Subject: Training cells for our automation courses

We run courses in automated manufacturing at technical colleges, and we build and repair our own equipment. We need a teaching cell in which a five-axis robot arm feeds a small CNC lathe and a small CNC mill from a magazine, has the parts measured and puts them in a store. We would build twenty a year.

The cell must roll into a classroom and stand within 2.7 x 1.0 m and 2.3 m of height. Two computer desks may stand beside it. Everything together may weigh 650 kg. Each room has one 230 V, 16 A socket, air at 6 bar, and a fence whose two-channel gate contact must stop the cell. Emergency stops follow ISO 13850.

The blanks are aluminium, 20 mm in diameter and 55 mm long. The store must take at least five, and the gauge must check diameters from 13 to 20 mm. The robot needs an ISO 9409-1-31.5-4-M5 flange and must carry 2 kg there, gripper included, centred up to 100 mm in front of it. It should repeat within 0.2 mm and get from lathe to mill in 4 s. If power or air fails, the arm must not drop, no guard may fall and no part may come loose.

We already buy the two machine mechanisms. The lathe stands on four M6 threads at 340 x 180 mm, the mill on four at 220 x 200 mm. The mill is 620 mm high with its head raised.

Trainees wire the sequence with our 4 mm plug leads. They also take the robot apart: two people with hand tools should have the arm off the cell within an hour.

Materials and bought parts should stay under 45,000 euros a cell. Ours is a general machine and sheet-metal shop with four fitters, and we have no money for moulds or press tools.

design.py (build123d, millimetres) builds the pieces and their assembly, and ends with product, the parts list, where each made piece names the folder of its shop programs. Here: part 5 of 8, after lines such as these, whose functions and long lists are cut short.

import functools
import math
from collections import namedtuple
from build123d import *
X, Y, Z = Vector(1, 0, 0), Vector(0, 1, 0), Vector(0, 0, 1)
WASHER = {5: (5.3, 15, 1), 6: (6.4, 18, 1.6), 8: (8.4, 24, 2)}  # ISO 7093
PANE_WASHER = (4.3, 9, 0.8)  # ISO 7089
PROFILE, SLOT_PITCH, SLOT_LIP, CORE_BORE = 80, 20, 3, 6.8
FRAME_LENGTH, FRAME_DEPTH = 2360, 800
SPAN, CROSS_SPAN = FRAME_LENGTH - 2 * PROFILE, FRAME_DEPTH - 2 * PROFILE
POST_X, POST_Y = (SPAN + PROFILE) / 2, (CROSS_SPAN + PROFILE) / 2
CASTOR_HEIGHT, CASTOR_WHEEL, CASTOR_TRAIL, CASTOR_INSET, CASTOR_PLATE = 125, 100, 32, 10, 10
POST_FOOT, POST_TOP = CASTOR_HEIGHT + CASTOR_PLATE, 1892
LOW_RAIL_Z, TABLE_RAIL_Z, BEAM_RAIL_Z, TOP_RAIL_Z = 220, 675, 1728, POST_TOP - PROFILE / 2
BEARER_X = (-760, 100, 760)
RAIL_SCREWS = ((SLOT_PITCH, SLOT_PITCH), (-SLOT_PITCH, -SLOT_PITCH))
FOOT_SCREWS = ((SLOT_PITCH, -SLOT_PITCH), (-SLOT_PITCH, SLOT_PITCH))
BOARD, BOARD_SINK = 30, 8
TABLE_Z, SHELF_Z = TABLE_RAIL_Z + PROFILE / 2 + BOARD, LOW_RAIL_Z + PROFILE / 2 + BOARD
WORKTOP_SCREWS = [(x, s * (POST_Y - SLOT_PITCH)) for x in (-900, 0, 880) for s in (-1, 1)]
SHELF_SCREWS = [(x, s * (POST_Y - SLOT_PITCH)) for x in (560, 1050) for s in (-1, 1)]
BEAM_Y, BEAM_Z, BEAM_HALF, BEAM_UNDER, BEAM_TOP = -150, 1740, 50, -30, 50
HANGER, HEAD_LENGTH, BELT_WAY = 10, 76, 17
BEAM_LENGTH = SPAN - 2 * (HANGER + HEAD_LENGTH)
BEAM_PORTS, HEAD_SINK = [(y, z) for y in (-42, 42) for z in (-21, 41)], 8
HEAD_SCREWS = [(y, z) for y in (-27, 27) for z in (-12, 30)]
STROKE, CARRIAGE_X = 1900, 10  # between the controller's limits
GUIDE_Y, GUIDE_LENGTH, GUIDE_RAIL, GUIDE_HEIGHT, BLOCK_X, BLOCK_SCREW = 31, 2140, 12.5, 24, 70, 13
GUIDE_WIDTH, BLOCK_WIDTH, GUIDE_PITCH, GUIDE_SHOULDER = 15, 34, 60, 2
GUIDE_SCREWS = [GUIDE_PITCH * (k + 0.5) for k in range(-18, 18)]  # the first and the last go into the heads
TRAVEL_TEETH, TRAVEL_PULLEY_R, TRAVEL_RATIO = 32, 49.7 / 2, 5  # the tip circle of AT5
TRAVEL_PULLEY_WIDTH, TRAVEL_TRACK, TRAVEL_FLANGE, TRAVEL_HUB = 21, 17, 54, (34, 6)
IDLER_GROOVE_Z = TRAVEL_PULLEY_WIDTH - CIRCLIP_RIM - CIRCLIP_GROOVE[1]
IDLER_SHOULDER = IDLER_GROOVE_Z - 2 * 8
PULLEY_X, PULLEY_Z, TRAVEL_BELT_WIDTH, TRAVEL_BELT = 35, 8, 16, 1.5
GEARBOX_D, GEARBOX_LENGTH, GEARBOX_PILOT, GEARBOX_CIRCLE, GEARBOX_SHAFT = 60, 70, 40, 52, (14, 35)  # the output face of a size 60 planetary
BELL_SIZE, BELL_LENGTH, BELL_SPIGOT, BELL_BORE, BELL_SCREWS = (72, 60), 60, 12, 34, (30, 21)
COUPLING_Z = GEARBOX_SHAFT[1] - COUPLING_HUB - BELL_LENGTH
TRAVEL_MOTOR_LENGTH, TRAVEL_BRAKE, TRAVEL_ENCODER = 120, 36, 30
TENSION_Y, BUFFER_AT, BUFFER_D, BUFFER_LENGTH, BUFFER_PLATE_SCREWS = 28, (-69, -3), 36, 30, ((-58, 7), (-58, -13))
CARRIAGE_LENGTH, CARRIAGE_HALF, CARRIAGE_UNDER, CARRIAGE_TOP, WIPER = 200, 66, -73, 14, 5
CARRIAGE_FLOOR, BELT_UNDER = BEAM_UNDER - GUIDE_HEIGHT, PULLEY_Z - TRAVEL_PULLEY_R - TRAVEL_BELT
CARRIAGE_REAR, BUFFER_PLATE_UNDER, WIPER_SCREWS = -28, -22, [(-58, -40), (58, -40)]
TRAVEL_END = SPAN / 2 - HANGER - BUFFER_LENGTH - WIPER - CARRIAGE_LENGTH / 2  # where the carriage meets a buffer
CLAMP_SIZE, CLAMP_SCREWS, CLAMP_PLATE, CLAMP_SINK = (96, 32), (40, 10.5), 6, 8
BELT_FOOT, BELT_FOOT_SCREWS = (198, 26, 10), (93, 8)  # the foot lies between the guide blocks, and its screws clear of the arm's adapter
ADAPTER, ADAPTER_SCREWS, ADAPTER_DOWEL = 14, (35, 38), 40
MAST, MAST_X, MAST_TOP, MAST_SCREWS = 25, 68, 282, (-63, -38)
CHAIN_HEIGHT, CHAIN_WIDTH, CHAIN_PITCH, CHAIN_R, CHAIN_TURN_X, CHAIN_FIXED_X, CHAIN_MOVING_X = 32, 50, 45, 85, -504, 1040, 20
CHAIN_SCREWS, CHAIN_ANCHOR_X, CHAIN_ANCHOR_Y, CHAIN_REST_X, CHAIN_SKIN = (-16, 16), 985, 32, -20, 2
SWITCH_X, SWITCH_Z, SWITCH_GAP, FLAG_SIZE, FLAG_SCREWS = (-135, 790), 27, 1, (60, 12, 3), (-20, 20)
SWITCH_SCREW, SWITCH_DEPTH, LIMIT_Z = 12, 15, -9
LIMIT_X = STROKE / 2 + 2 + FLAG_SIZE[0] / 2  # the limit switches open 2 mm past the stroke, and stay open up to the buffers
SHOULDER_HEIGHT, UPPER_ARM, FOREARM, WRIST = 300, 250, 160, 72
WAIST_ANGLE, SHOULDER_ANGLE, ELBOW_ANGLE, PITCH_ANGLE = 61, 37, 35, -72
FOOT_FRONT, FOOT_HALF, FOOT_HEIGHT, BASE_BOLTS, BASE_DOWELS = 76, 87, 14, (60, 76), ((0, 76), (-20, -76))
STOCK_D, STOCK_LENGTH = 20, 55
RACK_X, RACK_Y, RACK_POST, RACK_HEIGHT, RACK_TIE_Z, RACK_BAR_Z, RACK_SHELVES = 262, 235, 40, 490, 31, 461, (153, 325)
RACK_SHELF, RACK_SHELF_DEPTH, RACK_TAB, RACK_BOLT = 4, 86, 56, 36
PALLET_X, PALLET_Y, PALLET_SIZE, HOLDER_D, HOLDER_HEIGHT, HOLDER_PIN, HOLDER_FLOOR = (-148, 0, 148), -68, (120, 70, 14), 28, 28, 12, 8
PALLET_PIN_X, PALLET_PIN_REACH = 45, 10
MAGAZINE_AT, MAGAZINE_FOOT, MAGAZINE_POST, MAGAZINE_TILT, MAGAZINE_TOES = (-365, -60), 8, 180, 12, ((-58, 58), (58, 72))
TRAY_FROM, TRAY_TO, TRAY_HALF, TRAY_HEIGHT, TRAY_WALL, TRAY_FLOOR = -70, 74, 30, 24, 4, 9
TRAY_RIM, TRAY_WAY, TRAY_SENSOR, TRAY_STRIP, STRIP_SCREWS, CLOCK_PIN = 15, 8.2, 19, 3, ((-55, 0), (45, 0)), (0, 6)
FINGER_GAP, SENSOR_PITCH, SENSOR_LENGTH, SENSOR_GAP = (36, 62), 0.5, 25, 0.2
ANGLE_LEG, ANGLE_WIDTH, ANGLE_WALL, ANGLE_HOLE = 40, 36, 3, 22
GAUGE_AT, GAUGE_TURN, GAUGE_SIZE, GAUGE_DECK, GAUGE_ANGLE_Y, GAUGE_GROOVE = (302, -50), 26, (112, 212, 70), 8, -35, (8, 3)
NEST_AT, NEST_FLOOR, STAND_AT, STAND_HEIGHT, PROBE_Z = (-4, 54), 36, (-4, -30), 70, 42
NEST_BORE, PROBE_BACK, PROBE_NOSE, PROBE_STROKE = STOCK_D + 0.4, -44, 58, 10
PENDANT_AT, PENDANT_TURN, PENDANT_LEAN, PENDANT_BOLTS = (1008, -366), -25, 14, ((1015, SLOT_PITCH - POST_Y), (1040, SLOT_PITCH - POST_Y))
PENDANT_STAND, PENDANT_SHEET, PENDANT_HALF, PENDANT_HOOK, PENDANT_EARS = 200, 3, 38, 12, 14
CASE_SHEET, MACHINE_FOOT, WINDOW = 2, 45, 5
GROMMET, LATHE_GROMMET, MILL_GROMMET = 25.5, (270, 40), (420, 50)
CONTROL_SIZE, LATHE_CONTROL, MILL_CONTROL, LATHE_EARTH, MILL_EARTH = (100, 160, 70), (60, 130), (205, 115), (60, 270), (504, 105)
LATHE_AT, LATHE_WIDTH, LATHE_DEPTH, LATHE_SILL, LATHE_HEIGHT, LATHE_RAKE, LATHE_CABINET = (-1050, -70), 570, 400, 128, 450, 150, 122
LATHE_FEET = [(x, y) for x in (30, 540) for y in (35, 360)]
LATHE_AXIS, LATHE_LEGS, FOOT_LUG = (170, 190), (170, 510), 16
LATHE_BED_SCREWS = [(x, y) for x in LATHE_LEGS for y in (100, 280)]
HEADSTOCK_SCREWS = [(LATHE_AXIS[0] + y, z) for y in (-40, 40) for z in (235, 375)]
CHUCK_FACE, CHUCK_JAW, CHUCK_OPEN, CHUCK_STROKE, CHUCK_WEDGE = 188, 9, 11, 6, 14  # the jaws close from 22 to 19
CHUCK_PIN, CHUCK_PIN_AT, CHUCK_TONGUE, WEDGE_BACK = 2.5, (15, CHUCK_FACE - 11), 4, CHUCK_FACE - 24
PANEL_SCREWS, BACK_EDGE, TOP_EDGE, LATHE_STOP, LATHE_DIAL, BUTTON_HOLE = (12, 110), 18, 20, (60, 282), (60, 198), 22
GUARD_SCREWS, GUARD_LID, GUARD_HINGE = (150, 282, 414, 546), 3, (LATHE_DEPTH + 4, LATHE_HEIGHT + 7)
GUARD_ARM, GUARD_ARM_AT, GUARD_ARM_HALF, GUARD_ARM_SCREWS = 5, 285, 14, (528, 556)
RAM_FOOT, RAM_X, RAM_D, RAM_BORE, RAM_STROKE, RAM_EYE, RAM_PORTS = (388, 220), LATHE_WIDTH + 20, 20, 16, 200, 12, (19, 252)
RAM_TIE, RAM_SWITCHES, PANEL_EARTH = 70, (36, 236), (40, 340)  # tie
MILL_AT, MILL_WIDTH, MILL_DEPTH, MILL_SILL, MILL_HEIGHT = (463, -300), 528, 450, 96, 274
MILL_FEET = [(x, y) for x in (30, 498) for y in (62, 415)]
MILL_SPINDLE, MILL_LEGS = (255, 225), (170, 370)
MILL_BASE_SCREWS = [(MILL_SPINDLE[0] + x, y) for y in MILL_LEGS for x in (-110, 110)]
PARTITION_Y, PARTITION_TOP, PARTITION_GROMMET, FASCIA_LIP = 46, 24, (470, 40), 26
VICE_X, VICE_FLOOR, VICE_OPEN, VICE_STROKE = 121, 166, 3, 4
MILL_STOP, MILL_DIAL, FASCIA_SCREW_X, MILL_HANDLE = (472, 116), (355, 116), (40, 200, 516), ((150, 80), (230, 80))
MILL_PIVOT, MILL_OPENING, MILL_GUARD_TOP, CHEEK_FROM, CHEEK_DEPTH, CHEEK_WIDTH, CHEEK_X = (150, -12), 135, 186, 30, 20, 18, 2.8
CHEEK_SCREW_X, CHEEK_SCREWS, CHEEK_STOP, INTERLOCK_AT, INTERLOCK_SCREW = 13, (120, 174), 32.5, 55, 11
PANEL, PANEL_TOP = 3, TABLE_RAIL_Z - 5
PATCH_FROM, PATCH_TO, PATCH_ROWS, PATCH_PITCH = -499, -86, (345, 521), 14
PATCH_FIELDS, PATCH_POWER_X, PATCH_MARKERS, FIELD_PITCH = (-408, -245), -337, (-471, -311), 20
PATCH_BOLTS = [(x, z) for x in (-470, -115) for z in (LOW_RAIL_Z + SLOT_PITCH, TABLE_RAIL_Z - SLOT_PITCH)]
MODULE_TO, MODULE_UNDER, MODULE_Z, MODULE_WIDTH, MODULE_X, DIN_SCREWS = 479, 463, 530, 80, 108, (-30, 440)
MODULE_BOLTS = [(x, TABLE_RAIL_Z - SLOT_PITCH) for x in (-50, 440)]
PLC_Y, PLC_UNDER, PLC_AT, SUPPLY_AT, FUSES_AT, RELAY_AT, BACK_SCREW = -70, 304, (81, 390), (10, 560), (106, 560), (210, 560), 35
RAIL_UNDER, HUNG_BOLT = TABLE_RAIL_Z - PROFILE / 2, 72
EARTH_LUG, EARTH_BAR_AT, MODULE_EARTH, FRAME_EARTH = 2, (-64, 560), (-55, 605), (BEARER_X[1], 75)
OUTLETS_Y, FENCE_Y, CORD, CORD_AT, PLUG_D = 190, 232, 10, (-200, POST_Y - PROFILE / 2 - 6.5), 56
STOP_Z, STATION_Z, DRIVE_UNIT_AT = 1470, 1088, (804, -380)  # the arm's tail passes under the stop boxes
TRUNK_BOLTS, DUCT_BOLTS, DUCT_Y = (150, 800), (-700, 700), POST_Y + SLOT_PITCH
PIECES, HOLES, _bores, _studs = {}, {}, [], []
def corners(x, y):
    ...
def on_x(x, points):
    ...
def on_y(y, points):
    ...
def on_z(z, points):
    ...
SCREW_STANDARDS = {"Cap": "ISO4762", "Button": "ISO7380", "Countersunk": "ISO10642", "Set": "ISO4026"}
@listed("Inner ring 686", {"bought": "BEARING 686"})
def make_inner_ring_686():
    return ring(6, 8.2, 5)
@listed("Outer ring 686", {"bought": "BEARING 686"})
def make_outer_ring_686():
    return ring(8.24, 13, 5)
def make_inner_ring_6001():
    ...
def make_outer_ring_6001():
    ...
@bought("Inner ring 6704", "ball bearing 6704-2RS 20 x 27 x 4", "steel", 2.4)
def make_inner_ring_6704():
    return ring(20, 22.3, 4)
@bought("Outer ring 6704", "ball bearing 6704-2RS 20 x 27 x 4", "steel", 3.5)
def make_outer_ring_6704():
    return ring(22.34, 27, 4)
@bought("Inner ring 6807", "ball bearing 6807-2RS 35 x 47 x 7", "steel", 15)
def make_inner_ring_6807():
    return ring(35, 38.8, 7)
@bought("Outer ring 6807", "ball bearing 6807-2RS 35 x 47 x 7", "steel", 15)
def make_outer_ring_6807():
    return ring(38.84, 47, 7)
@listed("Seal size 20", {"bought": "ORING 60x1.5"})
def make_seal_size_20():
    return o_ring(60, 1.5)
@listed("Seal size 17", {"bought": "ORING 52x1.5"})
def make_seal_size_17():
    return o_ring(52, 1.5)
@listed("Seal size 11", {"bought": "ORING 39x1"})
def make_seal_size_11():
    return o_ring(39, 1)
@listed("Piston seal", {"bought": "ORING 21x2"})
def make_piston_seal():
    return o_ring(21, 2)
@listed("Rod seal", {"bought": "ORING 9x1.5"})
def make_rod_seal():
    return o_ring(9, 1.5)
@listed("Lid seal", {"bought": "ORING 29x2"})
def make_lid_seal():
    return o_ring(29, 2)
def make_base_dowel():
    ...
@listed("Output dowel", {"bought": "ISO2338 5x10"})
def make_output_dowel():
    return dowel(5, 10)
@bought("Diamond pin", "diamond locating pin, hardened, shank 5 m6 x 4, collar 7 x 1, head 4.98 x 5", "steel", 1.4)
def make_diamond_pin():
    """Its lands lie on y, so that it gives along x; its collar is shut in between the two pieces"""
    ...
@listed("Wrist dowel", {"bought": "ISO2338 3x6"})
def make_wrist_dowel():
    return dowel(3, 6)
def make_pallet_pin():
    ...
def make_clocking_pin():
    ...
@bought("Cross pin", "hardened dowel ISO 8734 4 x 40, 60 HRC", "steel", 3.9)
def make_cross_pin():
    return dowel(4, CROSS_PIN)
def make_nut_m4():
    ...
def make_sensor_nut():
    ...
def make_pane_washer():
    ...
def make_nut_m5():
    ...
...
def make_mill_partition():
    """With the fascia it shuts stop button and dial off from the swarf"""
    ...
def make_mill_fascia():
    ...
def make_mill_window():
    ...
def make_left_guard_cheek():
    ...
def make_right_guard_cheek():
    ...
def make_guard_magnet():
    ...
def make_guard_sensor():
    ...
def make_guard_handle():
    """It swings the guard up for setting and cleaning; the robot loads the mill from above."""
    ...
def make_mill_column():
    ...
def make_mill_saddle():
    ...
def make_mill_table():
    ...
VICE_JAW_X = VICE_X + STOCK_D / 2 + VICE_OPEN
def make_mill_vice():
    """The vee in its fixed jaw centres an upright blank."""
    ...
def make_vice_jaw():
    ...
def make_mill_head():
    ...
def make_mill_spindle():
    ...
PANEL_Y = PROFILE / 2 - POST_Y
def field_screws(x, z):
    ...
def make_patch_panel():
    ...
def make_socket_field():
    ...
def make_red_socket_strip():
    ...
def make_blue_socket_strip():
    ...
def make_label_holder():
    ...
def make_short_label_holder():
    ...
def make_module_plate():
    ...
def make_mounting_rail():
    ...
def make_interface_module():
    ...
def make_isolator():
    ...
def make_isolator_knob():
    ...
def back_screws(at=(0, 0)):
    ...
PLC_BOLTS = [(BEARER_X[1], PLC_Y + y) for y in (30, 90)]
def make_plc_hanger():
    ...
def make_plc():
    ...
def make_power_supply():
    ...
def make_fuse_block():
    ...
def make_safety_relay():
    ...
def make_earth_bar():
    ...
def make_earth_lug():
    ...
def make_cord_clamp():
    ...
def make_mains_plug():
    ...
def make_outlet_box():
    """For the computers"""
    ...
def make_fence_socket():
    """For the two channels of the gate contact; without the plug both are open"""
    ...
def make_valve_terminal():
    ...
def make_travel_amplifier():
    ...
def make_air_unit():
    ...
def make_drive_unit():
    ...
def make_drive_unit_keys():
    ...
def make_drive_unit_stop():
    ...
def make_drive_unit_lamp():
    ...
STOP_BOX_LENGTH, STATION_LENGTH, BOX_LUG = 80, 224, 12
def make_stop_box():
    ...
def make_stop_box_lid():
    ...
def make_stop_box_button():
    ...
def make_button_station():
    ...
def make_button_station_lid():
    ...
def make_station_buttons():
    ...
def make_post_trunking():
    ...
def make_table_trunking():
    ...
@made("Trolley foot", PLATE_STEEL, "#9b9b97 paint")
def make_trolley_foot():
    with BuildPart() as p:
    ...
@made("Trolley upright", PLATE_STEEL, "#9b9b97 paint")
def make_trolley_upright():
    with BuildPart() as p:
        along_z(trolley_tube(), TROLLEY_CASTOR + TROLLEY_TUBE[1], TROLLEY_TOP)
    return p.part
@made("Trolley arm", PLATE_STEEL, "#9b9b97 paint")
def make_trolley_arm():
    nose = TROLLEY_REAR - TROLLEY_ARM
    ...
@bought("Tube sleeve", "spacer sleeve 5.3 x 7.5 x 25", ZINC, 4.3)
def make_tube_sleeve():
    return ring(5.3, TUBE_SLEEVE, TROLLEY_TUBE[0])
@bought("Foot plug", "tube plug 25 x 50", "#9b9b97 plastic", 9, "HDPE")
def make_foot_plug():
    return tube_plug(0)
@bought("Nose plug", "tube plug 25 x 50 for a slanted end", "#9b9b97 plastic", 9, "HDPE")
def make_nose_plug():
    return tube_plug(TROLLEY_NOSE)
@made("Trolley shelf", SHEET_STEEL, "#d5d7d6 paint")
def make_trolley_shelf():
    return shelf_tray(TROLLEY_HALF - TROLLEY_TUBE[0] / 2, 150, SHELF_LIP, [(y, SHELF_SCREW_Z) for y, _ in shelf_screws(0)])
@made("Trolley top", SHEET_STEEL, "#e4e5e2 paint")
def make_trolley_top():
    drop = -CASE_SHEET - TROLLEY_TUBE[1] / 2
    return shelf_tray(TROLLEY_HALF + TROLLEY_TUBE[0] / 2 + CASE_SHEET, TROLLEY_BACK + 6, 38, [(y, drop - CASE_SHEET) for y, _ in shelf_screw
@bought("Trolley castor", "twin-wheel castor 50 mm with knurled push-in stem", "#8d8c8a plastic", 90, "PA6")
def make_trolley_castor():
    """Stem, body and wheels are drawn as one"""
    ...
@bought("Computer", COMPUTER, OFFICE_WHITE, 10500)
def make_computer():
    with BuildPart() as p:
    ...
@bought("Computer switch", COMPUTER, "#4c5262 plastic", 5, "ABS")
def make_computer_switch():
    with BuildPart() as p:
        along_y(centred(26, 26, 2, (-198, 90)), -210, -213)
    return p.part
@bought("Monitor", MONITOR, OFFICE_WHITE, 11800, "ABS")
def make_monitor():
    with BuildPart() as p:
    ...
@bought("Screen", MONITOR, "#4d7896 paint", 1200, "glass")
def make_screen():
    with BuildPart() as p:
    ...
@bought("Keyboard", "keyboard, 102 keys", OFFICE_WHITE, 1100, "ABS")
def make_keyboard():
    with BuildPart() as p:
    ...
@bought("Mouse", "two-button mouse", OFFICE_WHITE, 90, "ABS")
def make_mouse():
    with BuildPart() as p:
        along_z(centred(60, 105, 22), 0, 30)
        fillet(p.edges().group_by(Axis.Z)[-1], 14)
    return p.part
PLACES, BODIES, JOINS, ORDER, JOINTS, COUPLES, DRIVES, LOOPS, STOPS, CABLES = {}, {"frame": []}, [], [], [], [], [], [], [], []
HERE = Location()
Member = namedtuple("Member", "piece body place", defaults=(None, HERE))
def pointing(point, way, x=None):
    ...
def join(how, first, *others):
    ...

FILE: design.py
class Bench:
    """Lists copies as they go together. Places and ways are in its own frame; a way is the side that a piece comes from."""

    def __init__(self, at=HERE, body="frame", steps=None):
        self.at, self.body, self.steps = at, body, [] if steps is None else steps

    def within(self, place=HERE, body=None):
        """The same bench, with another frame or body."""
        return Bench(self.at * place, body or self.body, self.steps)

    def aside(self, place=HERE, body=None):
        """A new bench for a group that is built first."""
        return Bench(self.at * place, body or self.body)

    def copy(self, piece, place=HERE, body=None):
        name = getattr(piece, "piece", piece)
        PLACES.setdefault(name, []).append(self.at * place)
        BODIES.setdefault(body or self.body, []).append(f"{name}-{len(PLACES[name])}")
        return f"{name}-{len(PLACES[name])}"

    def step(self, copies, way=Z, travel=60, then=(), **more):
        """Then lists further moves on the way out."""
        moves = [[round(v, 6) for v in heading(self.at, move)] for move in (way * travel if then else way, *then)]
        self.steps.append({"put": list(copies), **({"path": moves} if then else {"from": moves[0], "travel": travel}), **more})

    def put(self, piece, *places, way=Z, travel=60, then=()):
        copies = [self.copy(piece, place) for place in places or [HERE]]
        self.step(copies, way, travel, then)
        return copies if len(places) > 1 else copies[0]

    def unit(self, parts, place=HERE, way=Z, travel=60):
        """The parts of one bought unit: each is a piece, or a Member where it has a body or a place of its own."""
        members = [part if isinstance(part, Member) else Member(part) for part in parts]
        copies = [self.copy(m.piece, place * m.place, m.body) for m in members]
        self.step(copies, way, travel)
        return copies

    def thread_in(self, piece, place=HERE):
        self.steps.append({"put": [self.copy(piece, place)], "in_place": "threaded"})
        return self.steps[-1]["put"][0]

    def take(self, name, group, way=Z, travel=100, then=()):
        name += f" {sum(step['group'].rpartition(' ')[0] == name for step in ORDER) + 1}"
        ORDER.append({"group": name, "steps": group.steps})
        self.step(["@" + name], way, travel, then)

    def screws(self, kind, m, length, points, way, reach=15, then=(), **more):
        """Screws whose heads bear at the points and whose shanks point along the way; those of arm and travel unit are set with thread locker."""
        name = f"{kind} screw M{m}x{length}"
        PIECES[name] = {"bought": f"{SCREW_STANDARDS[kind]} M{m}x{length}"}
        self.step([self.copy(name, pointing(p, -way)) for p in points], -way, length + reach, then, **more)

    def clinch_nuts(self, sheet, m, points, out):
        """Nuts pressed into the back of a sheet."""
        piece = {3: make_clinch_nut_m3, 4: make_clinch_nut_m4, 5: make_clinch_nut_m5}[m]
        nuts = [self.copy(piece, pointing(p, out)) for p in points]
        self.step(nuts, out, 10)
        join("press", sheet, *nuts)

    def slot_nuts(self, points, out, slot):
        """Hammer nuts: each drops into its slot and turns a quarter."""
        for p in points:
            turn = {"at": list(spot(self.at, p)), "axis": list(heading(self.at, out)), "angle": 90}
            self.step([self.copy(make_slot_nut, pointing(p, out, slot))], out, 12, turn=turn)

    def joint(self, name, kind, on, moves, at, axis, limits=None, **more):
        JOINTS.append({"name": name, "type": kind, "on": on, "moves": moves, "at": list(spot(self.at, at)), "axis": list(heading(self.at, axis)),
                       **({"range": list(limits)} if limits else {}), **more})


def drive(joint, by, rated, peak, speed, brake=False):
    DRIVES.append({"joint": joint, "by": list(by), "rated": rated, "peak": peak, "speed": speed, "brake": brake})


ORIGIN = (0, 0, 0)
BEAM_AT = Pos(0, BEAM_Y, BEAM_Z)
CARRIAGE_AT = BEAM_AT * Pos(CARRIAGE_X, 0, 0)
BASE_AT = CARRIAGE_AT * Pos(0, 0, CARRIAGE_UNDER - ADAPTER) * Rot(0, 0, 90) * Rot(180, 0, 0)
SHOULDER_AT = BASE_AT * Rot(0, 0, WAIST_ANGLE) * Pos(0, 0, SHOULDER_HEIGHT)
UPPER_AT = SHOULDER_AT * Rot(0, SHOULDER_ANGLE - 90, 0)
FORE_AT = UPPER_AT * Pos(UPPER_ARM, 0, 0) * Rot(0, ELBOW_ANGLE, 0)
WRIST_AT = FORE_AT * Pos(FOREARM, 0, 0) * Rot(0, PITCH_ANGLE, 0)
HAND_AT = WRIST_AT * Pos(WRIST, 0, 0) * Rot(0, 90, 0)
INWARD, OUTWARD = Rot(90, 0, 0), Rot(-90, 0, 0)  # a piece's z along a link's -y, or along its +y


def rail_with_screws(bench, piece, at):
    """The heads of a rail's screws slide into the slots of the profile that it meets."""
    rail = bench.aside(Pos(at))
    rail.put(piece)
    for s in (-1, 1):
        if piece is make_long_rail:
            rail.screws("Button", 8, 20, on_x(s * (SPAN / 2 + SLOT_LIP), RAIL_SCREWS), X * -s)
        else:
            rail.screws("Button", 8, 20, on_y(s * (CROSS_SPAN / 2 + SLOT_LIP), RAIL_SCREWS), Y * -s)
    return rail


def build_frame(cell):
    posts = cell.put(make_post, *[Pos(x, y, POST_FOOT) for x, y in corners(POST_X, POST_Y)])
    for z in (LOW_RAIL_Z, TABLE_RAIL_Z, BEAM_RAIL_Z, TOP_RAIL_Z):
        for s in (-1, 1):
            piece = make_idler_cross_rail if (z, s) == (BEAM_RAIL_Z, 1) else make_cross_rail
            cell.take("cross rail", rail_with_screws(cell, piece, (s * POST_X, 0, z)), travel=POST_TOP + 50 - z)
    deck = cell.aside()
    for s in (-1, 1):
        cell.take("long rail", rail_with_screws(cell, make_long_rail, (0, s * POST_Y, LOW_RAIL_Z)), travel=POST_TOP)
        deck.take("long rail", rail_with_screws(cell, make_long_rail, (0, s * POST_Y, TABLE_RAIL_Z)))
    for x in BEARER_X:
        deck.take("bearer", rail_with_screws(cell, make_cross_rail, (x, 0, TABLE_RAIL_Z)), X, SPAN / 2 + 60 - x)
    cell.take("deck", deck, travel=POST_TOP)
    for k, ((x, y), swivel) in enumerate(zip(corners(POST_X, POST_Y), (-75, -50, 130, 110))):
        corner = cell.within(Pos(x, y, 0) * Rot(0, 0, 90 * k))
        corner.put(make_castor_plate, Pos(0, 0, CASTOR_HEIGHT), way=-Z)
        corner.screws("Countersunk", 8, 25, on_z(CASTOR_HEIGHT, FOOT_SCREWS), Z)
        castor = corner.within(Pos(CASTOR_INSET, CASTOR_INSET, 0) * Rot(0, 0, swivel - 90 * k))
        castor.step([castor.copy(make_castor_fork), castor.copy(make_castor_wheel, Pos(CASTOR_TRAIL, 0, CASTOR_WHEEL / 2) * INWARD)], -Z)
        join("press", posts[k], corner.put(make_post_cap, Pos(0, 0, POST_TOP)))
    for piece, z, screws, more in ((make_shelf_board, SHELF_Z, SHELF_SCREWS, []), (make_worktop, TABLE_Z, WORKTOP_SCREWS, [*PENDANT_BOLTS, *((x, DUCT_Y) for x in DUCT_BOLTS)])):
        cell.slot_nuts(on_z(z - BOARD, screws + more), Z, X)
        cell.put(piece, Pos(0, 0, z), way=-Y, travel=FRAME_DEPTH + 20)
        cell.screws("Cap", 6, 30, on_z(z - BOARD_SINK, screws), -Z)


def build_controls(cell):
    patch = cell.aside(Pos(0, PANEL_Y, 0))
    panel = patch.put(make_patch_panel)
    strips = [(make_blue_socket_strip, PATCH_POWER_X, PATCH_ROWS[0]), (make_red_socket_strip, PATCH_POWER_X, PATCH_ROWS[1])]
    for piece, x, z in [*((make_socket_field, x, z) for x in PATCH_FIELDS for z in PATCH_ROWS), *strips]:
        patch.put(piece, Pos(x, 0, z) * INWARD, way=-Y)
        patch.screws("Button", 3, 6, on_y(-3, field_screws(x, z)), Y)
    across = [Pos(0, 0, z + (PATCH_ROWS[1] - PATCH_ROWS[0]) / 2) * INWARD * Rot(0, 0, 90) for z in PATCH_ROWS]
    join("glue", panel, *patch.put(make_label_holder, *[Pos(x, 0, z) * INWARD for x in PATCH_MARKERS for z in PATCH_ROWS], *[Pos(PATCH_FIELDS[1] + 25, 0, 0) * at for at in across], way=-Y))
    join("glue", panel, *patch.put(make_short_label_holder, *[Pos(PATCH_FIELDS[0], 0, 0) * at for at in across], way=-Y))
    modules = cell.aside(Pos(0, PANEL_Y, 0))
    modules.clinch_nuts(modules.put(make_module_plate), 4, [(x, PANEL, MODULE_Z) for x in DIN_SCREWS], Y)
    fit_earth_stud(modules, on_y(PANEL, [MODULE_EARTH])[0], Y, PANEL)
    rail = modules.put(make_mounting_rail, Pos(0, 0, MODULE_Z), way=-Y)
    modules.screws("Button", 4, 6, [(x, -1, MODULE_Z) for x in DIN_SCREWS], Y)
    join("snap", rail, modules.unit([make_isolator, make_isolator_knob], Pos(MODULE_X - 101, 0, MODULE_Z), -Y)[0])
    for k in range(5):
        join("snap", rail, modules.put(make_interface_module, Pos(MODULE_X + MODULE_WIDTH * k, 0, MODULE_Z), way=-Y))
    for name, group, bolts in (("patchboard", patch, PATCH_BOLTS), ("modules", modules, MODULE_BOLTS)):
        cell.slot_nuts(on_y(PANEL_Y, bolts), Y, X)
        cell.take(name, group, Y, 100)
        cell.screws("Button", 6, 12, on_y(PANEL_Y + PANEL, bolts), -Y)
    rack = cell.aside()
    rack.put(make_plc_hanger)
    for piece, (x, z) in ((make_plc, PLC_AT), (make_power_supply, SUPPLY_AT), (make_fuse_block, FUSES_AT), (make_safety_relay, RELAY_AT), (make_earth_bar, EARTH_BAR_AT)):
        rack.put(piece, Pos(x, PLC_Y, z), way=-Y)
        rack.screws("Button", 4, 10, on_y(PLC_Y + PANEL, back_screws((x, z))), -Y)
    cell.slot_nuts(on_z(RAIL_UNDER, PLC_BOLTS), -Z, Y)
    cell.take("controller", rack, Y, 620)
    cell.screws("Button", 6, 12, on_z(RAIL_UNDER - PANEL, PLC_BOLTS), Z)
    for piece, x, y in ((make_valve_terminal, BEARER_X[0], -145), (make_travel_amplifier, BEARER_X[2], 60), (make_air_unit, SLOT_PITCH - POST_X, -170),
                        (make_outlet_box, BEARER_X[1], OUTLETS_Y), (make_fence_socket, BEARER_X[0], FENCE_Y)):
        bolts = [(x, y + s * HUNG_BOLT) for s in (-1, 1)]
        cell.slot_nuts(on_z(RAIL_UNDER, bolts), -Z, Y)
        cell.put(piece, Pos(x, y, RAIL_UNDER), way=-Z)
        cell.screws("Button", 6, 12, on_z(RAIL_UNDER - PANEL, bolts), Z)
    clamp = pointing((CORD_AT[0], POST_Y - PROFILE / 2, LOW_RAIL_Z), -Y, X)
    for piece, place, x, slot in ((make_earth_lug, pointing((*FRAME_EARTH, RAIL_UNDER), -Z, -X), 0, Y), (make_cord_clamp, clamp, 16, X)):
        face = cell.within(place)
        face.slot_nuts([(x, 0, 0)], Z, slot)
        face.put(piece)
        face.screws("Button", 6, 10, [(x, 0, 2)], -Z)
    cell.put(make_mains_plug, pointing((CORD_AT[0] - 90, CORD_AT[1], PLUG_D / 2), -X), way=Y, travel=200)
    join("rests", "Shelf board-1", cell.unit([make_drive_unit, make_drive_unit_keys, make_drive_unit_stop, make_drive_unit_lamp], Pos(*DRIVE_UNIT_AT, SHELF_Z), -Y, 400)[0])
    stop, station = [make_stop_box, make_stop_box_lid, make_stop_box_button], [make_button_station, make_button_station_lid, make_station_buttons]
    for parts, s, z, length in ((stop, -1, STOP_Z, STOP_BOX_LENGTH), (stop, 1, STOP_Z, STOP_BOX_LENGTH), (station, -1, STATION_Z, STATION_LENGTH)):
        box = cell.within(pointing((s * SPAN / 2, -POST_Y, z), X * -s, Y))
        lugs = [(0, k * (length / 2 + BOX_LUG)) for k in (-1, 1)]
        box.slot_nuts(on_z(0, lugs), Z, Y)
        box.unit(parts)
        box.screws("Button", 6, 12, on_z(PANEL, lugs), -Z, then=[X * -100])
    trunk = cell.within(pointing((POST_X, CROSS_SPAN / 2, TABLE_Z), -Y, Z))
    trunk.slot_nuts([(x, 0, 0) for x in TRUNK_BOLTS], Z, X)
    trunk.put(make_post_trunking)
    trunk.screws("Button", 6, 12, [(x, 0, 2) for x in TRUNK_BOLTS], -Z, 70)
    cell.put(make_table_trunking, Pos(0, DUCT_Y, TABLE_Z))
    cell.screws("Button", 6, 40, [(x, DUCT_Y, TABLE_Z + 2) for x in DUCT_BOLTS], -Z)


def fit_device(bench, place, plate, piece):
    face = bench.within(place)
    face.put(plate)
    face.put(piece, Pos(0, 0, 1))
    face.put(make_ring_nut, Pos(0, 0, -CASE_SHEET), way=-Z, travel=40)


def fit_feet(machine, feet):
    machine.put(make_machine_foot, *[Pos(x, y, 0) for x, y in feet], way=-Z)
    machine.screws("Button", 6, 12, on_z(CASE_SHEET, feet), -Z)


def fit_earth_stud(bench, point, out, sheet, lead=-Z):
    """A screw through bare metal, with a lug and a nut of its own."""
    face = bench.within(pointing(point, out, lead))
    face.screws("Button", 6, 12, [(0, 0, -sheet)], Z)
    face.put(make_earth_lug, travel=25)
    face.put(make_nut_m6, Pos(0, 0, EARTH_LUG), travel=25)


def fit_electrics(machine, control, earth, gland, grommets):
    """Gland and grommets are places on the inside of the walls."""
    fit_earth_stud(machine, earth, -Y, CASE_SHEET)
    for place in grommets:
        machine.within(place).put(make_grommet, Pos(0, 0, -CASE_SHEET))
    wall = machine.within(gland)
    wall.put(make_cable_gland, travel=20)
    wall.put(make_gland_nut, Pos(0, 0, -CASE_SHEET), way=-Z)
    back = machine.within(control)
    back.put(make_machine_control, way=-Y, travel=30)
    back.screws("Button", 4, 10, on_y(CASE_SHEET, back_screws()), -Y)


def fit_pane_screws(bench, points, way, length):
    """Washers spread their load on the pane; they are fitted dry, as thread locker cracks polycarbonate."""
    bench.put(make_pane_washer, *[pointing(p, -way) for p in points], way=-way, travel=10)
    bench.screws("Button", 4, length, [Vector(p) - way * PANE_WASHER[2] for p in points], way)


def build_lathe():
    lathe = Bench(Pos(*LATHE_AT, TABLE_Z + MACHINE_FOOT))
    tray = lathe.put(make_lathe_tray)
    lathe.clinch_nuts(tray, 4, on_y(CASE_SHEET, PANEL_FRONT), Y)
    lathe.clinch_nuts(tray, 4, on_y(LATHE_DEPTH - CASE_SHEET, HINGE_BACK), -Y)
    partition = lathe.put(make_lathe_partition, Pos(LATHE_CABINET - CASE_SHEET, 0, 0))
    lathe.clinch_nuts(partition, 4, on_x(LATHE_CABINET - CASE_SHEET, HEADSTOCK_SCREWS), -X)
    join("weld", tray, partition)  # TIG, stitched
    join("weld", tray, *lathe.put(make_lathe_side, HERE, Pos(LATHE_WIDTH - CASE_SHEET, 0, 0)))
    fit_feet(lathe, LATHE_FEET)
    fit_electrics(lathe, LATHE_CONTROL_AT, *on_y(LATHE_DEPTH - CASE_SHEET, [LATHE_EARTH]), pointing((CASE_SHEET, *LATHE_GROMMET), X),
                  [pointing((LATHE_CABINET, *LATHE_GROMMET), X), pointing((LATHE_WIDTH - CASE_SHEET, *LATHE_GROMMET), -X)])
    nose, jaws = pointing((0, *LATHE_AXIS), X), {f"chuck jaw {k + 1}": Rot(0, 0, 120 * k) for k in range(3)}
    bed, spindle, saddle, slide, wedge, *_ = lathe.unit([make_lathe_bed, Member(make_lathe_spindle, "lathe spindle", nose), Member(make_lathe_saddle, "lathe saddle"),
                                                         Member(make_lathe_cross_slide, "lathe slide"), Member(make_chuck_wedge, "chuck wedge", nose),
                                                         *(Member(make_chuck_jaw, body, nose * turn) for body, turn in jaws.items())], travel=460)
    lathe.put(make_headstock_cover, Pos(LATHE_CABINET, 0, 0), travel=260)
    lathe.screws("Button", 4, 6, on_x(LATHE_CABINET + CASE_SHEET, HEADSTOCK_SCREWS), -X)
    lathe.put(make_support_foot, *[Pos(x, y, 0) for x, y in LATHE_BED_SCREWS], way=-Z)
    lathe.joint("lathe spindle", "hinge", "frame", "lathe spindle", (80, *LATHE_AXIS), X)
    lathe.joint("lathe z", "slide", "frame", "lathe saddle", (344, LATHE_AXIS[0], 140), X, (-88, 52))
    lathe.joint("lathe x", "slide", "lathe saddle", "lathe slide", (344, LATHE_AXIS[0] + 45, 280), Z, (-26, 12))
    drive("lathe spindle", (bed, spindle), 1.4, 2.8, 19200)
    drive("lathe z", (bed, saddle), 400, 600, 25)
    drive("lathe x", (saddle, slide), 400, 600, 25)
    lathe.joint("chuck", "slide", "lathe spindle", "chuck wedge", (CHUCK_FACE - 13, *LATHE_AXIS), -X, (0, CHUCK_STROKE))
    for body, turn in jaws.items():
        jaw, pin = lathe.within(nose * turn), on_y(0, [CHUCK_PIN_AT])[0]
        jaw.joint(body, "slide", "lathe spindle", body, (CHUCK_OPEN + 8, 0, CHUCK_FACE - 5), X)
        LOOPS.append({"between": [body, "chuck wedge"], "type": "slot", "at": list(spot(jaw.at, pin)), "axis": list(heading(jaw.at, Y)),
                      "along": list(heading(jaw.at, Z.rotate(Axis.Y, -CHUCK_WEDGE)))})
    drive("chuck", (spindle, wedge), 600, 700, 40)  # the springs' pull; 6 bar in the spindle's cylinder overcomes it
    lathe.put(make_corner_block, *[Pos(x, LATHE_DEPTH - CASE_SHEET, LATHE_HEIGHT) for x in PANEL_SCREWS])
    lathe.screws("Button", 4, 8, on_y(LATHE_DEPTH, PANEL_BACK), -Y)
    panel = lathe.aside()
    panel.put(make_lathe_panel)
    fit_earth_stud(panel, (*PANEL_EARTH, LATHE_HEIGHT), -Z, CASE_SHEET, Y)
    fit_device(panel, LATHE_FRONT * Pos(*LATHE_STOP, CASE_SHEET), make_stop_plate, make_stop_button)
    fit_device(panel, LATHE_FRONT * Pos(*LATHE_DIAL, CASE_SHEET), make_lathe_dial_plate, make_speed_dial)
    lathe.take("lathe panel", panel, travel=360)
    lathe.screws("Button", 4, 6, on_y(-CASE_SHEET, PANEL_FRONT), Y)
    lathe.screws("Button", 4, 8, on_z(LATHE_HEIGHT + CASE_SHEET, PANEL_TOP_SCREWS), -Z)
    foot, washer = (RAM_X, *RAM_FOOT), WASHER[5][2]
    lathe.put(make_wide_washer_m5, pointing((LATHE_WIDTH, *RAM_FOOT), X), way=X)
    lathe.put(make_ram_spacer, pointing((LATHE_WIDTH + washer, *RAM_FOOT), X), way=X)
    fittings = [*(Member(make_ram_check_valve, "ram barrel", Pos(RAM_D / 2 - 1, 0, z) * Rot(0, 90, 0)) for z in RAM_PORTS),
                *(Member(make_ram_reed_switch, "ram barrel", Pos(0, 0, z)) for z in RAM_SWITCHES)]
    ram = lathe.unit([Member(make_ram_barrel, "ram barrel"), Member(make_ram_rod, "ram rod"), *fittings], pointing(foot, RAM_WAY, X), X)[:2]
    tie = lathe.copy(make_cable_tie, pointing(foot, RAM_WAY, X) * Pos(0, 0, RAM_TIE) * Rot(0, 0, 90), "ram barrel")
    lathe.steps.append({"put": [tie], "in_place": "tied"})
    join("tie", ram[0], tie)
    lathe.put(make_shoulder_screw, pointing((LATHE_WIDTH + washer, *RAM_FOOT), X), way=X)
    for piece, x in ((make_wide_washer_m5, 0), (make_nut_m5, washer)):
        lathe.put(piece, pointing((LATHE_WIDTH - CASE_SHEET - x, *RAM_FOOT), -X), way=-X, travel=15, then=[Z * LATHE_HEIGHT])
    guard = lathe.aside(body="guard")
    lid = guard.put(make_guard_lid)
    guard.clinch_nuts(lid, 4, on_z(LATHE_HEIGHT, HINGE_TOP), -Z)
    front = guard.within(LATHE_FRONT)
    front.clinch_nuts(lid, 4, on_z(0, WINDOW_SCREWS), -Z)
    front.put(make_lathe_window, Pos(0, 0, GUARD_LID))
    fit_pane_screws(front, on_z(GUARD_LID + WINDOW, WINDOW_SCREWS), -Z, 12)
    front.put(make_guard_arm)
    front.screws("Button", 5, 8, [(x, GUARD_ARM_AT, 0) for x in GUARD_ARM_SCREWS], Z)
    guard.unit([make_moving_hinge_leaf, Member(make_fixed_hinge_leaf, "frame")])
    guard.screws("Button", 4, 8, on_z(LATHE_HEIGHT + GUARD_LID + 2, HINGE_TOP), -Z)
    lathe.take("guard", guard, travel=360)
    lathe.screws("Button", 4, 6, on_y(LATHE_DEPTH + 2, HINGE_BACK), -Y)
    lathe.within(body="guard").put(make_short_shoulder_screw, pointing(spot(LATHE_FRONT, RAM_PIN), X), way=X)
    lathe.joint("guard", "hinge", "frame", "guard", (LATHE_WIDTH / 2, *GUARD_HINGE), -X)
    lathe.joint("ram swing", "hinge", "frame", "ram barrel", foot, X)
    lathe.joint("guard ram", "slide", "ram barrel", "ram rod", foot, RAM_WAY.normalized(), (0, RAM_STROKE))
    LOOPS.append({"between": ["ram rod", "guard"], "at": list(spot(lathe.at, RAM_HEAD)), "axis": list(X)})
    drive("guard ram", ram, 80, 94, 150, True)  # at 5 bar the closing edge presses with 45 N; the check valves are its brake
    return lathe


def fit_mill_guard(mill, fascia):
    guard, sides = mill.aside(MILL_FRONT, "mill guard"), ((1, 0, make_left_guard_cheek), (-1, MILL_WIDTH, make_right_guard_cheek))
    pane = guard.put(make_mill_window, Pos(0, 0, CASE_SHEET))
    guard.put(make_guard_handle, Pos(0, 0, CASE_SHEET + WINDOW))
    fit_pane_screws(guard, on_z(CASE_SHEET, MILL_HANDLE), Z, 12)
    for s, x, piece in sides:
        wall, inward, group = mill.within(Pos(x, 0, 0)), X * s, guard.aside(Pos(x, 0, 0))
        cheek = group.put(piece)
        group.clinch_nuts(cheek, 5, [(s * (CHEEK_X + CASE_SHEET), *MILL_PIVOT)], inward)
        group.clinch_nuts(cheek, 4, [(s * CHEEK_SCREW_X, up, 0) for up in CHEEK_SCREWS], -Z)
        guard.take("guard cheek", group, -Z)
        guard.put(make_guard_magnet, Pos(x + s * CHEEK_SCREW_X, INTERLOCK_AT, 0), way=-Z)
        wall.put(make_guard_sensor, MILL_FRONT * pointing((s * CASE_SHEET, INTERLOCK_AT, INTERLOCK_OUT), inward, Z), way=inward, travel=20)
        wall.screws("Button", 4, 8, [(0, *on_slope(up, INTERLOCK_OUT)) for up in INTERLOCK_SCREWS], inward)
        pad = wall.put(make_rubber_stop, pointing((s * CASE_SHEET, *MILL_GUARD_STOP), inward), way=inward, travel=20)
        wall.put(make_nut_m4, pointing((0, *MILL_GUARD_STOP), -inward), way=-inward)
    fit_pane_screws(guard, on_z(CASE_SHEET + WINDOW, MILL_WINDOW_SCREWS), -Z, 12)
    mill.take("mill guard", guard, heading(MILL_FRONT, Z), 60)
    for s, x, _ in sides:
        mill.within(body="mill guard").put(make_pivot_screw, pointing((x + s * CHEEK_X, *MILL_HINGE), X * -s), way=X * -s)
    mill.joint("mill guard", "hinge", "frame", "mill guard", (MILL_WIDTH / 2, *MILL_HINGE), -X, (0, MILL_OPENING))
    STOPS.extend({"joint": "mill guard", "at": at, "between": pair} for at, pair in ((0, [pane, fascia]), (MILL_OPENING, [cheek, pad])))


def build_mill():
    mill = Bench(Pos(*MILL_AT, TABLE_Z + MACHINE_FOOT))
    tray = mill.put(make_mill_tray)
    mill.clinch_nuts(tray, 4, on_y(CASE_SHEET, FASCIA_SCREWS), Y)
    join("weld", tray, mill.put(make_mill_side), mill.put(make_mill_control_side, Pos(MILL_WIDTH - CASE_SHEET, 0, 0)), mill.put(make_mill_partition, travel=300))  # TIG, stitched
    fit_feet(mill, MILL_FEET)
    fit_electrics(mill, MILL_CONTROL_AT, *on_y(MILL_DEPTH - CASE_SHEET, [MILL_EARTH]), pointing((MILL_WIDTH - CASE_SHEET, *MILL_GROMMET), -X),
                  [pointing((CASE_SHEET, *MILL_GROMMET), X), pointing(*on_y(PARTITION_Y, [PARTITION_GROMMET]), Y)])
    column, saddle, table, vice, jaw, head, spindle = mill.unit([make_mill_column, Member(make_mill_saddle, "mill saddle"), Member(make_mill_table, "mill table"),
                                                                 Member(make_mill_vice, "mill table"), Member(make_vice_jaw, "vice jaw"), Member(make_mill_head, "mill head"),
                                                                 Member(make_mill_spindle, "mill spindle", Pos(*MILL_SPINDLE, 0))], travel=300)
    mill.put(make_support_foot, *[Pos(x, y, 0) for x, y in MILL_BASE_SCREWS], way=-Z)
    mill.joint("mill y", "slide", "frame", "mill saddle", (*MILL_SPINDLE, 106), Y, (-75, 75))
    mill.joint("mill x", "slide", "mill saddle", "mill table", (*MILL_SPINDLE, 130), X, (-50, 175))
    mill.joint("mill z", "slide", "frame", "mill head", (MILL_SPINDLE[0], 347, 360), Z, (-80, 60))
    mill.joint("mill spindle", "hinge", "mill head", "mill spindle", (*MILL_SPINDLE, 360), Z)
    mill.joint("vice", "slide", "mill table", "vice jaw", (VICE_JAW_X + 20, MILL_SPINDLE[1], 176), -X, (0, VICE_STROKE))
    for joint, by in (("mill y", (column, saddle)), ("mill x", (saddle, table)), ("mill z", (column, head))):
        drive(joint, by, 400, 600, 25)
    drive("mill spindle", (head, spindle), 1.2, 2.5, 21000)
    drive("vice", (vice, jaw), 600, 700, 40)  # the springs' push; 6 bar overcomes it through a wedge
    fascia = mill.aside()
    front = fascia.put(make_mill_fascia)
    for (x, z), plate, piece in ((MILL_STOP, make_stop_plate, make_stop_button), (MILL_DIAL, make_mill_dial_plate, make_speed_dial)):
        fit_device(fascia, Pos(x, -CASE_SHEET, z) * INWARD, plate, piece)
    mill.take("mill fascia", fascia, -Y, 160)
    mill.screws("Button", 4, 6, on_y(-CASE_SHEET, FASCIA_SCREWS), Y)
    fit_mill_guard(mill, front)
    return mill


def fit_angle(side):
    """The bench's frame lies at the foot of a station's wall, with x away from it."""
    side.put(make_angle_bracket, way=X)
    side.screws("Button", 6, 12, [(ANGLE_WALL, 0, ANGLE_HOLE)], -X)


def build_store():
    store = Bench(Pos(0, RACK_Y, TABLE_Z))
    posts = store.put(make_store_post, Pos(-RACK_X, 0, 0), Pos(RACK_X, 0, 0))
    for piece, z, m in ((make_store_tie, RACK_TIE_Z, 8), (make_store_bar, RACK_BAR_Z, 6)):
        rail = store.aside(Pos(0, 0, z))
        rail.put(piece)
        for s in (-1, 1):
            rail.screws("Button", m, 20, [(s * (RACK_SPAN / 2 + SLOT_LIP), 0, 0)], X * -s)
        store.take("store rail", rail, travel=RACK_HEIGHT)
    for post, s in zip(posts, (-1, 1)):
        join("press", post, store.put(make_store_cap, Pos(s * RACK_X, 0, RACK_HEIGHT)))
        front = store.within(Pos(s * RACK_X, -RACK_POST / 2, 0) * Rot(0, 0, -90))
        front.slot_nuts([(0, 0, ANGLE_HOLE)], X, Z)
        fit_angle(front)
    for z, filled in zip(RACK_SHELVES, (1, 2)):
        bolts = [(s * RACK_X, z - RACK_BOLT) for s in (-1, 1)]
        store.slot_nuts(on_y(-RACK_POST / 2, bolts), -Y, Z)
        shelf = store.put(make_store_shelf, Pos(0, 0, z), way=-Y)
        store.screws("Button", 6, 12, on_y(-RACK_POST / 2 - RACK_SHELF, bolts), Y)
        for k, x in enumerate(PALLET_X):
            group = store.aside(Pos(x, PALLET_Y, z))
            pallet, holder = group.put(make_pallet), group.put(make_part_holder, Pos(0, 0, PALLET_SIZE[2]))
            join("press", pallet, holder, group.put(make_pallet_pin, Pos(PALLET_PIN_X, 0, -PALLET_PIN_REACH), way=-Z))
            if k < filled:
                join("rests", holder, group.put(make_blank, Pos(0, 0, PALLET_SIZE[2] + HOLDER_FLOOR)))
            store.take("pallet", group, travel=20)
            join("rests", shelf, pallet)
    return store


def fit_clocked(bench, piece, place):
    group = bench.aside(place)
    copy = group.put(piece)
    join("press", copy, group.put(make_clocking_pin, Pos(*CLOCK_PIN, -5), way=-Z))
    bench.take("pinned piece", group, travel=30)
    return copy


def build_magazine():
    magazine = Bench(Pos(*MAGAZINE_AT, TABLE_Z))
    magazine.put(make_magazine_foot)
    post = fit_clocked(magazine, make_magazine_post, Pos(0, 0, MAGAZINE_FOOT))
    magazine.screws("Countersunk", 6, 20, [ORIGIN], Z)
    top = magazine.within(Pos(0, 0, MAGAZINE_FOOT) * TRAY_SEAT.location)
    join("press", post, top.put(make_clocking_pin, Pos(*CLOCK_PIN, -5)))
    top.put(make_magazine_tray)
    top.screws("Countersunk", 6, 16, [(0, 0, TRAY_FLOOR)], -Z)
    strip = top.put(make_slide_strip, Pos(0, 0, TRAY_FLOOR))
    top.screws("Countersunk", 3, 8, on_z(TRAY_FLOOR + TRAY_STRIP - 0.5, STRIP_SCREWS), -Z)
    top.put(make_part_sensor, pointing((TRAY_TO - TRAY_WALL + SENSOR_GAP, 0, TRAY_SENSOR), X), way=X)
    top.put(make_sensor_nut, pointing((TRAY_TO, 0, TRAY_SENSOR), X), way=X)
    for k in (1, 2):
        join("rests", strip, top.put(make_blank, pointing((TRAY_TO - TRAY_WALL - STOCK_LENGTH * k, 0, TRAY_FLOOR + TRAY_STRIP + STOCK_D / 2), X)))
    return magazine


GAUGE_PLACE = Pos(*GAUGE_AT, TABLE_Z) * Rot(0, 0, GAUGE_TURN)
PENDANT_PLACE = Pos(*PENDANT_AT, TABLE_Z) * Rot(0, 0, PENDANT_TURN)

def build_gauge():
    gauge = Bench(GAUGE_PLACE)
    gauge.put(make_gauge_base)
    for s in (-1, 1):
        fit_angle(gauge.within(Pos(s * GAUGE_SIZE[0] / 2, GAUGE_ANGLE_Y, 0) * Rot(0, 0, 90 - 90 * s)))
    deck = gauge.within(Pos(0, 0, GAUGE_SIZE[2]))
    fit_clocked(deck, make_gauge_nest, Pos(*NEST_AT, 0))
    fit_clocked(deck, make_probe_stand, Pos(*STAND_AT, 0))
    deck.screws("Button", 6, 20, on_z(-GAUGE_DECK, (NEST_AT, STAND_AT)), Z)
    probe = deck.unit([make_gauge_probe, Member(make_probe_plunger, "plunger")], pointing((*STAND_AT, PROBE_Z), Y, X), -Y, 100)
    deck.joint("probe", "slide", "frame", "plunger", (STAND_AT[0], STAND_AT[1] + 45, PROBE_Z), Y, (0, PROBE_STROKE))
    drive("probe", probe, 1.5, 2, 30)  # 1 bar on its 6 mm piston, less the spring
    deck.screws("Set", 4, 6, [(STAND_AT[0] - 10, STAND_AT[1], PROBE_Z)], X)
    return gauge


def set_station(cell, name, station, on_angles=False):
    cell.take(name, station, -Y, FRAME_DEPTH)
    heads = on_z(TABLE_Z - BOARD - WASHER[6][2], STATION_BOLTS[name])
    cell.put(make_wide_washer_m6, *map(Pos, heads), way=-Z, travel=130, then=[Y * FRAME_DEPTH])
    cell.screws("Button", 6, 45 if on_angles else 40, heads, Z, 120, [Y * FRAME_DEPTH])
    if on_angles:
        cell.put(make_nut_m6, *map(Pos, on_z(TABLE_Z + ANGLE_WALL, STATION_BOLTS[name])), travel=80, then=[-Y * FRAME_DEPTH])


def build_stations(cell):
    set_station(cell, "store", build_store(), on_angles=True)
    heads = on_z(TABLE_Z - BOARD - WASHER[8][2], RACK_BOLTS)
    cell.put(make_wide_washer_m8, *map(Pos, heads), way=-Z)
    cell.screws("Cap", 8, 45, heads, Z)
    for name, build in (("lathe", build_lathe), ("mill", build_mill), ("magazine", build_magazine)):
        set_station(cell, name, build())
    stand = cell.put(make_pendant_stand, PENDANT_PLACE, way=-Y, travel=120)
    cell.screws("Button", 6, 40, on_z(TABLE_Z + PENDANT_SHEET, PENDANT_BOLTS), -Z)
    join("rests", stand, cell.within(PENDANT_PLACE * Rot(90 - PENDANT_LEAN, 0, 0)).unit([make_pendant, make_pendant_keys, make_pendant_stop], way=Y, travel=30)[0])


def build_carriage(unit):
    """The carriage goes onto the guide blocks and takes hold of the belt block."""
    group = unit.aside(Pos(CARRIAGE_X, 0, 0), "carriage")
    group.put(make_carriage)
    group.put(make_switch_flag, *map(Pos, on_x(0, FLAG_SEATS)))
    group.screws("Countersunk", 3, 8, [(x, y, z + FLAG_SIZE[2]) for x in FLAG_SCREWS for y, z in FLAG_SEATS], -Z)
    for s in (-1, 1):
        group.put(make_wiper, Pos(s * (CARRIAGE_LENGTH + WIPER) / 2, 0, 0), way=X * s)
        group.screws("Button", 4, 12, on_x(s * (CARRIAGE_LENGTH / 2 + WIPER), WIPER_SCREWS), X * -s)
        group.put(make_buffer_plate, Pos(s * CARRIAGE_LENGTH / 2, 0, BUFFER_AT[1]) * Rot(0, 90 - 90 * s, 0) * Pos(0, 0, -BUFFER_AT[1]), way=X * s)
        group.screws("Countersunk", 4, 12, on_x(s * (CARRIAGE_LENGTH / 2 + WIPER), BUFFER_PLATE_SCREWS), X * -s)
    carriage = unit.within(Pos(CARRIAGE_X, 0, 0), "carriage")
    carriage.take("carriage", group, -Z)
    carriage.screws("Cap", 4, 20, on_z(CARRIAGE_UNDER + 5, block_screws()), Z)
    carriage.screws("Cap", 4, 25, on_z(CARRIAGE_UNDER + 5, corners(*BELT_FOOT_SCREWS)), Z)
    adapter = Bench(BASE_AT, "carriage", unit.steps)
    pinned = adapter.aside()
    plate = pinned.put(make_arm_adapter)
    join("press", plate, *pinned.put(make_base_dowel, *[Pos(x, y, -11) for x, y in BASE_DOWELS]))
    join("press", plate, *pinned.put(make_base_dowel, *[Pos(s * ADAPTER_DOWEL, 0, -ADAPTER - 9) for s in (-1, 1)], way=-Z))
    adapter.take("arm adapter", pinned)
    adapter.screws("Countersunk", 8, 30, on_z(0, corners(*ADAPTER_SCREWS[::-1])), -Z)
    unit.unit([make_chain_run, Member(make_chain_bend, "chain bend"), Member(make_chain_end_link, "carriage", Pos(CARRIAGE_X + MAST_X, 0, CHAIN_TOP))])
    unit.joint("chain bend", "slide", "frame", "chain bend", (100, 0, CHAIN_LOW), X, ((-TRAVEL_END - CARRIAGE_X) / 2, (TRAVEL_END - CARRIAGE_X) / 2))
    COUPLES.append({"follows": "chain bend", "drive": "travel", "ratio": 0.5, "cable": True})  # the upper run is a row of links that push and pull
    unit.screws("Button", 4, 8, [(CHAIN_ANCHOR_X, s * CHAIN_ANCHOR_Y, BEAM_TOP + 3) for s in (-1, 1)], -Z)
    mast = carriage.within(Pos(MAST_X, 0, 0))
    mast.put(make_chain_mast, Pos(0, CARRIAGE_HALF + MAST / 2, 0), way=Y)
    mast.screws("Button", 6, 35, [(0, CARRIAGE_HALF + MAST, z) for z in MAST_SCREWS], -Y)
    bracket = mast.aside(Pos(0, 0, CHAIN_TOP))
    bracket.clinch_nuts(bracket.put(make_chain_bracket), 5, [(0, y, 0) for y in CHAIN_SCREWS], -Z)
    mast.take("chain bracket", bracket)
    for s in (-1, 1):
        mast.screws("Button", 4, 10, [(CHAIN_LUG_X, s * CHAIN_BRACKET_HALF, CHAIN_TOP - CHAIN_HEIGHT / 2)], Y * -s)
    arm = mast.put(make_mast_arm, Pos(0, 0, MAST_TOP - MAST / 2))
    mast.screws("Button", 6, 40, [(0, CARRIAGE_HALF + MAST, MAST_TOP - MAST / 2)], -Y)
    mast.screws("Button", 5, 30, [(0, y, MAST_TOP) for y in CHAIN_SCREWS], -Z)
    join("press", arm, mast.put(make_mast_cap, Pos(0, -40, MAST_TOP - MAST / 2) * INWARD, way=-Y))


def build_travel():
    unit, rail_heads = Bench(BEAM_AT), BEAM_UNDER - GUIDE_RAIL + 4.5
    unit.put(make_beam)
    for y in (-GUIDE_Y, GUIDE_Y):
        blocks = [unit.copy(make_guide_block, Pos(CARRIAGE_X + s * BLOCK_X, y, BEAM_UNDER), "carriage") for s in (-1, 1)]
        unit.step([unit.copy(make_guide_rail, Pos(0, y, BEAM_UNDER)), *blocks], -Z)
        unit.screws("Cap", 4, 16, [(x, y, rail_heads) for x in GUIDE_SCREWS[1:-1]], Z, aside={blocks[1]: [GUIDE_PITCH - CARRIAGE_X - BLOCK_X, 0, 0]})
    passing = {joint: value for joint, value in pose(CARRIAGE_X, 0, -58, -20, 0).items() if joint != "travel"}  # the arm swings forward to pass the machines
    unit.joint("travel", "slide", "frame", "carriage", (CARRIAGE_X, 0, BEAM_UNDER - 8), X, (-TRAVEL_END - CARRIAGE_X, TRAVEL_END - CARRIAGE_X), after=passing)

    driven = unit.aside(Pos(-BEAM_LENGTH / 2, 0, 0) * Rot(0, 0, 180))
    head = driven.put(make_drive_head)
    shaft = driven.within(Pos(PULLEY_X, -BEAM_HALF, PULLEY_Z) * OUTWARD)
    outer, inner = shaft.unit([make_outer_ring_6001, Member(make_inner_ring_6001, "travel pulley")], Pos(0, 0, BEAM_HALF + BELT_WAY), -Z, 90)
    spun = shaft.within(Rot(0, 0, 90), "travel pulley")
    pulley = spun.put(make_travel_pulley, Pos(0, 0, BEAM_HALF), way=X, travel=80)
    keyed = spun.aside()
    spindle = keyed.put(make_drive_shaft)
    keyed.put(make_pulley_key, way=X)
    floating = keyed.unit([make_inner_ring_6001, Member(make_outer_ring_6001, "frame")], Pos(0, 0, BELL_SPIGOT - 8), -Z)[0]
    spun.take("drive shaft", keyed, -Z)
    join("press", head, shaft.put(make_bore_cap, Pos(0, 0, 2 * BEAM_HALF)))
    spun.screws("Set", 4, 8, [(KEY_TOP + 8, 0, BEAM_HALF + HUB_SCREW_Z)], -X)
    bell = shaft.aside()
    _, output, sun = bell.unit([make_gearbox_case, Member(make_gearbox_output, "travel pulley"), Member(make_gearbox_input, "travel rotor")], Pos(0, 0, -BELL_LENGTH), -Z)
    coupling = bell.within(body="travel pulley").put(make_coupling, Pos(0, 0, COUPLING_Z))
    bell.put(make_coupling_housing, travel=80)
    bell.screws("Cap", 5, 60, on_z(-7, gearbox_screws()), -Z)
    shaft.take("gearbox", bell, -Z)
    shaft.screws("Cap", 5, 70, on_z(-BELL_LENGTH, corners(*BELL_SCREWS)), Z)
    flange = shaft.within(Pos(0, 0, -BELL_LENGTH - GEARBOX_LENGTH))
    motor = flange.unit([make_travel_motor, Member(make_travel_rotor, "travel rotor"), Member(make_travel_brake, place=Pos(0, 0, -TRAVEL_MOTOR_LENGTH)),
                         Member(make_travel_encoder, place=Pos(0, 0, -TRAVEL_MOTOR_LENGTH - TRAVEL_BRAKE))], way=-Z)[:2]
    flange.screws("Cap", 4, 16, on_z(-8, MOTOR_FLANGE_SCREWS), Z)
    for pair in ((head, outer), (spindle, inner), (spindle, floating), (sun, motor[1])):  # the gearbox holds the motor's shaft in a clamp hub
        join("press", *pair)
    join("clamp", coupling, spindle, output)
    shaft.joint("travel pulley", "hinge", "frame", "travel pulley", (0, 0, BEAM_HALF), Z)
    flange.joint("travel rotor", "hinge", "frame", "travel rotor", ORIGIN, Z)

    idle = unit.aside(Pos(BEAM_LENGTH / 2, 0, 0))
    idle.put(make_idler_head)
    wheel = idle.aside(Pos(PULLEY_X, -TRAVEL_PULLEY_WIDTH / 2, PULLEY_Z) * OUTWARD, "idler")
    roller = wheel.put(make_idler_roller)
    rings = [wheel.unit([make_outer_ring_6001, Member(make_inner_ring_6001, "frame")], Pos(0, 0, IDLER_SHOULDER + z)) for z in (0, 8)]
    join("snap", roller, wheel.put(make_idler_circlip, Pos(0, 0, IDLER_GROOVE_Z)))
    idle.take("idler", wheel, -Z)
    axle = idle.put(make_idler_axle, Pos(PULLEY_X, 0, PULLEY_Z) * OUTWARD, way=Y, travel=110)
    for outer, inner in rings:
        join("press", roller, outer)
        join("press", axle, inner)
    idle.screws("Cap", 5, 40, [(HEAD_LENGTH - 7, s * TENSION_Y, PULLEY_Z) for s in (-1, 1)], -X)
    idle.joint("idler", "hinge", "frame", "idler", (PULLEY_X, 0, PULLEY_Z), -Y)

    for end, s in ((driven, -1), (idle, 1)):
        unit.take("beam head", end, X * s)
        face = Bench(end.at, "frame", unit.steps)
        unit.screws("Cap", 4, 16, [(s * GUIDE_SCREWS[-1], y, rail_heads) for y in (-GUIDE_Y, GUIDE_Y)], Z)
        face.screws("Cap", 6, 80, on_x(HEAD_LENGTH - HEAD_SINK, BEAM_PORTS), -X)
        face.put(make_beam_hanger, Pos(HEAD_LENGTH, 0, 0), way=X)
        face.screws("Countersunk", 6, 20, on_x(HEAD_LENGTH + HANGER, HEAD_SCREWS), -X)
        buffer = unit.put(make_end_buffer, pointing((s * (SPAN / 2 - HANGER), *BUFFER_AT), X * -s), way=X * -s)
        STOPS.append({"joint": "travel", "at": s * TRAVEL_END - CARRIAGE_X, "between": [f"Buffer plate-{(s + 3) // 2}", buffer]})
    lock = unit.aside(Pos(CARRIAGE_X, 0, 0), "carriage")
    lock.put(make_belt_block, Pos(0, 0, CARRIAGE_FLOOR))
    clamp = lock.put(make_belt_clamp, Pos(0, 0, BELT_UNDER + TRAVEL_BELT))
    lock.screws("Cap", 4, 35, on_z(CARRIAGE_FLOOR + CLAMP_SINK, corners(*CLAMP_SCREWS)), Z)
    unit.take("belt lock", lock, -Z)
    band = unit.thread_in(make_travel_belt, Pos(-BEAM_LENGTH / 2 - PULLEY_X, 0, PULLEY_Z) * INWARD)
    COUPLES.append({"follows": "travel pulley", "drive": "travel", "between": [pulley, clamp], "belt": band})
    COUPLES.append({"follows": "idler", "drive": "travel pulley", "between": [roller, pulley], "belt": band})
    COUPLES.append({"follows": "travel rotor", "drive": "travel pulley", "ratio": TRAVEL_RATIO, "between": [sun, output], "unit": True})
    drive("travel", motor, 220, 440, 1400, True)
    unit.put(make_proximity_switch, *[Pos(x, -BEAM_HALF, SWITCH_Z) for x in SWITCH_X], way=-Y)
    unit.screws("Cap", 4, 20, [(x + SWITCH_SCREW, -BEAM_HALF - SWITCH_DEPTH, SWITCH_Z) for x in SWITCH_X], Y)
    unit.put(make_limit_sensor, *[Pos(s * LIMIT_X, BEAM_HALF, LIMIT_Z) * Rot(0, 0, 180) for s in (-1, 1)], way=Y)
    unit.screws("Countersunk", 4, 20, on_y(BEAM_HALF + SWITCH_DEPTH, limit_screws()), -Y)
    build_carriage(unit)
    return unit
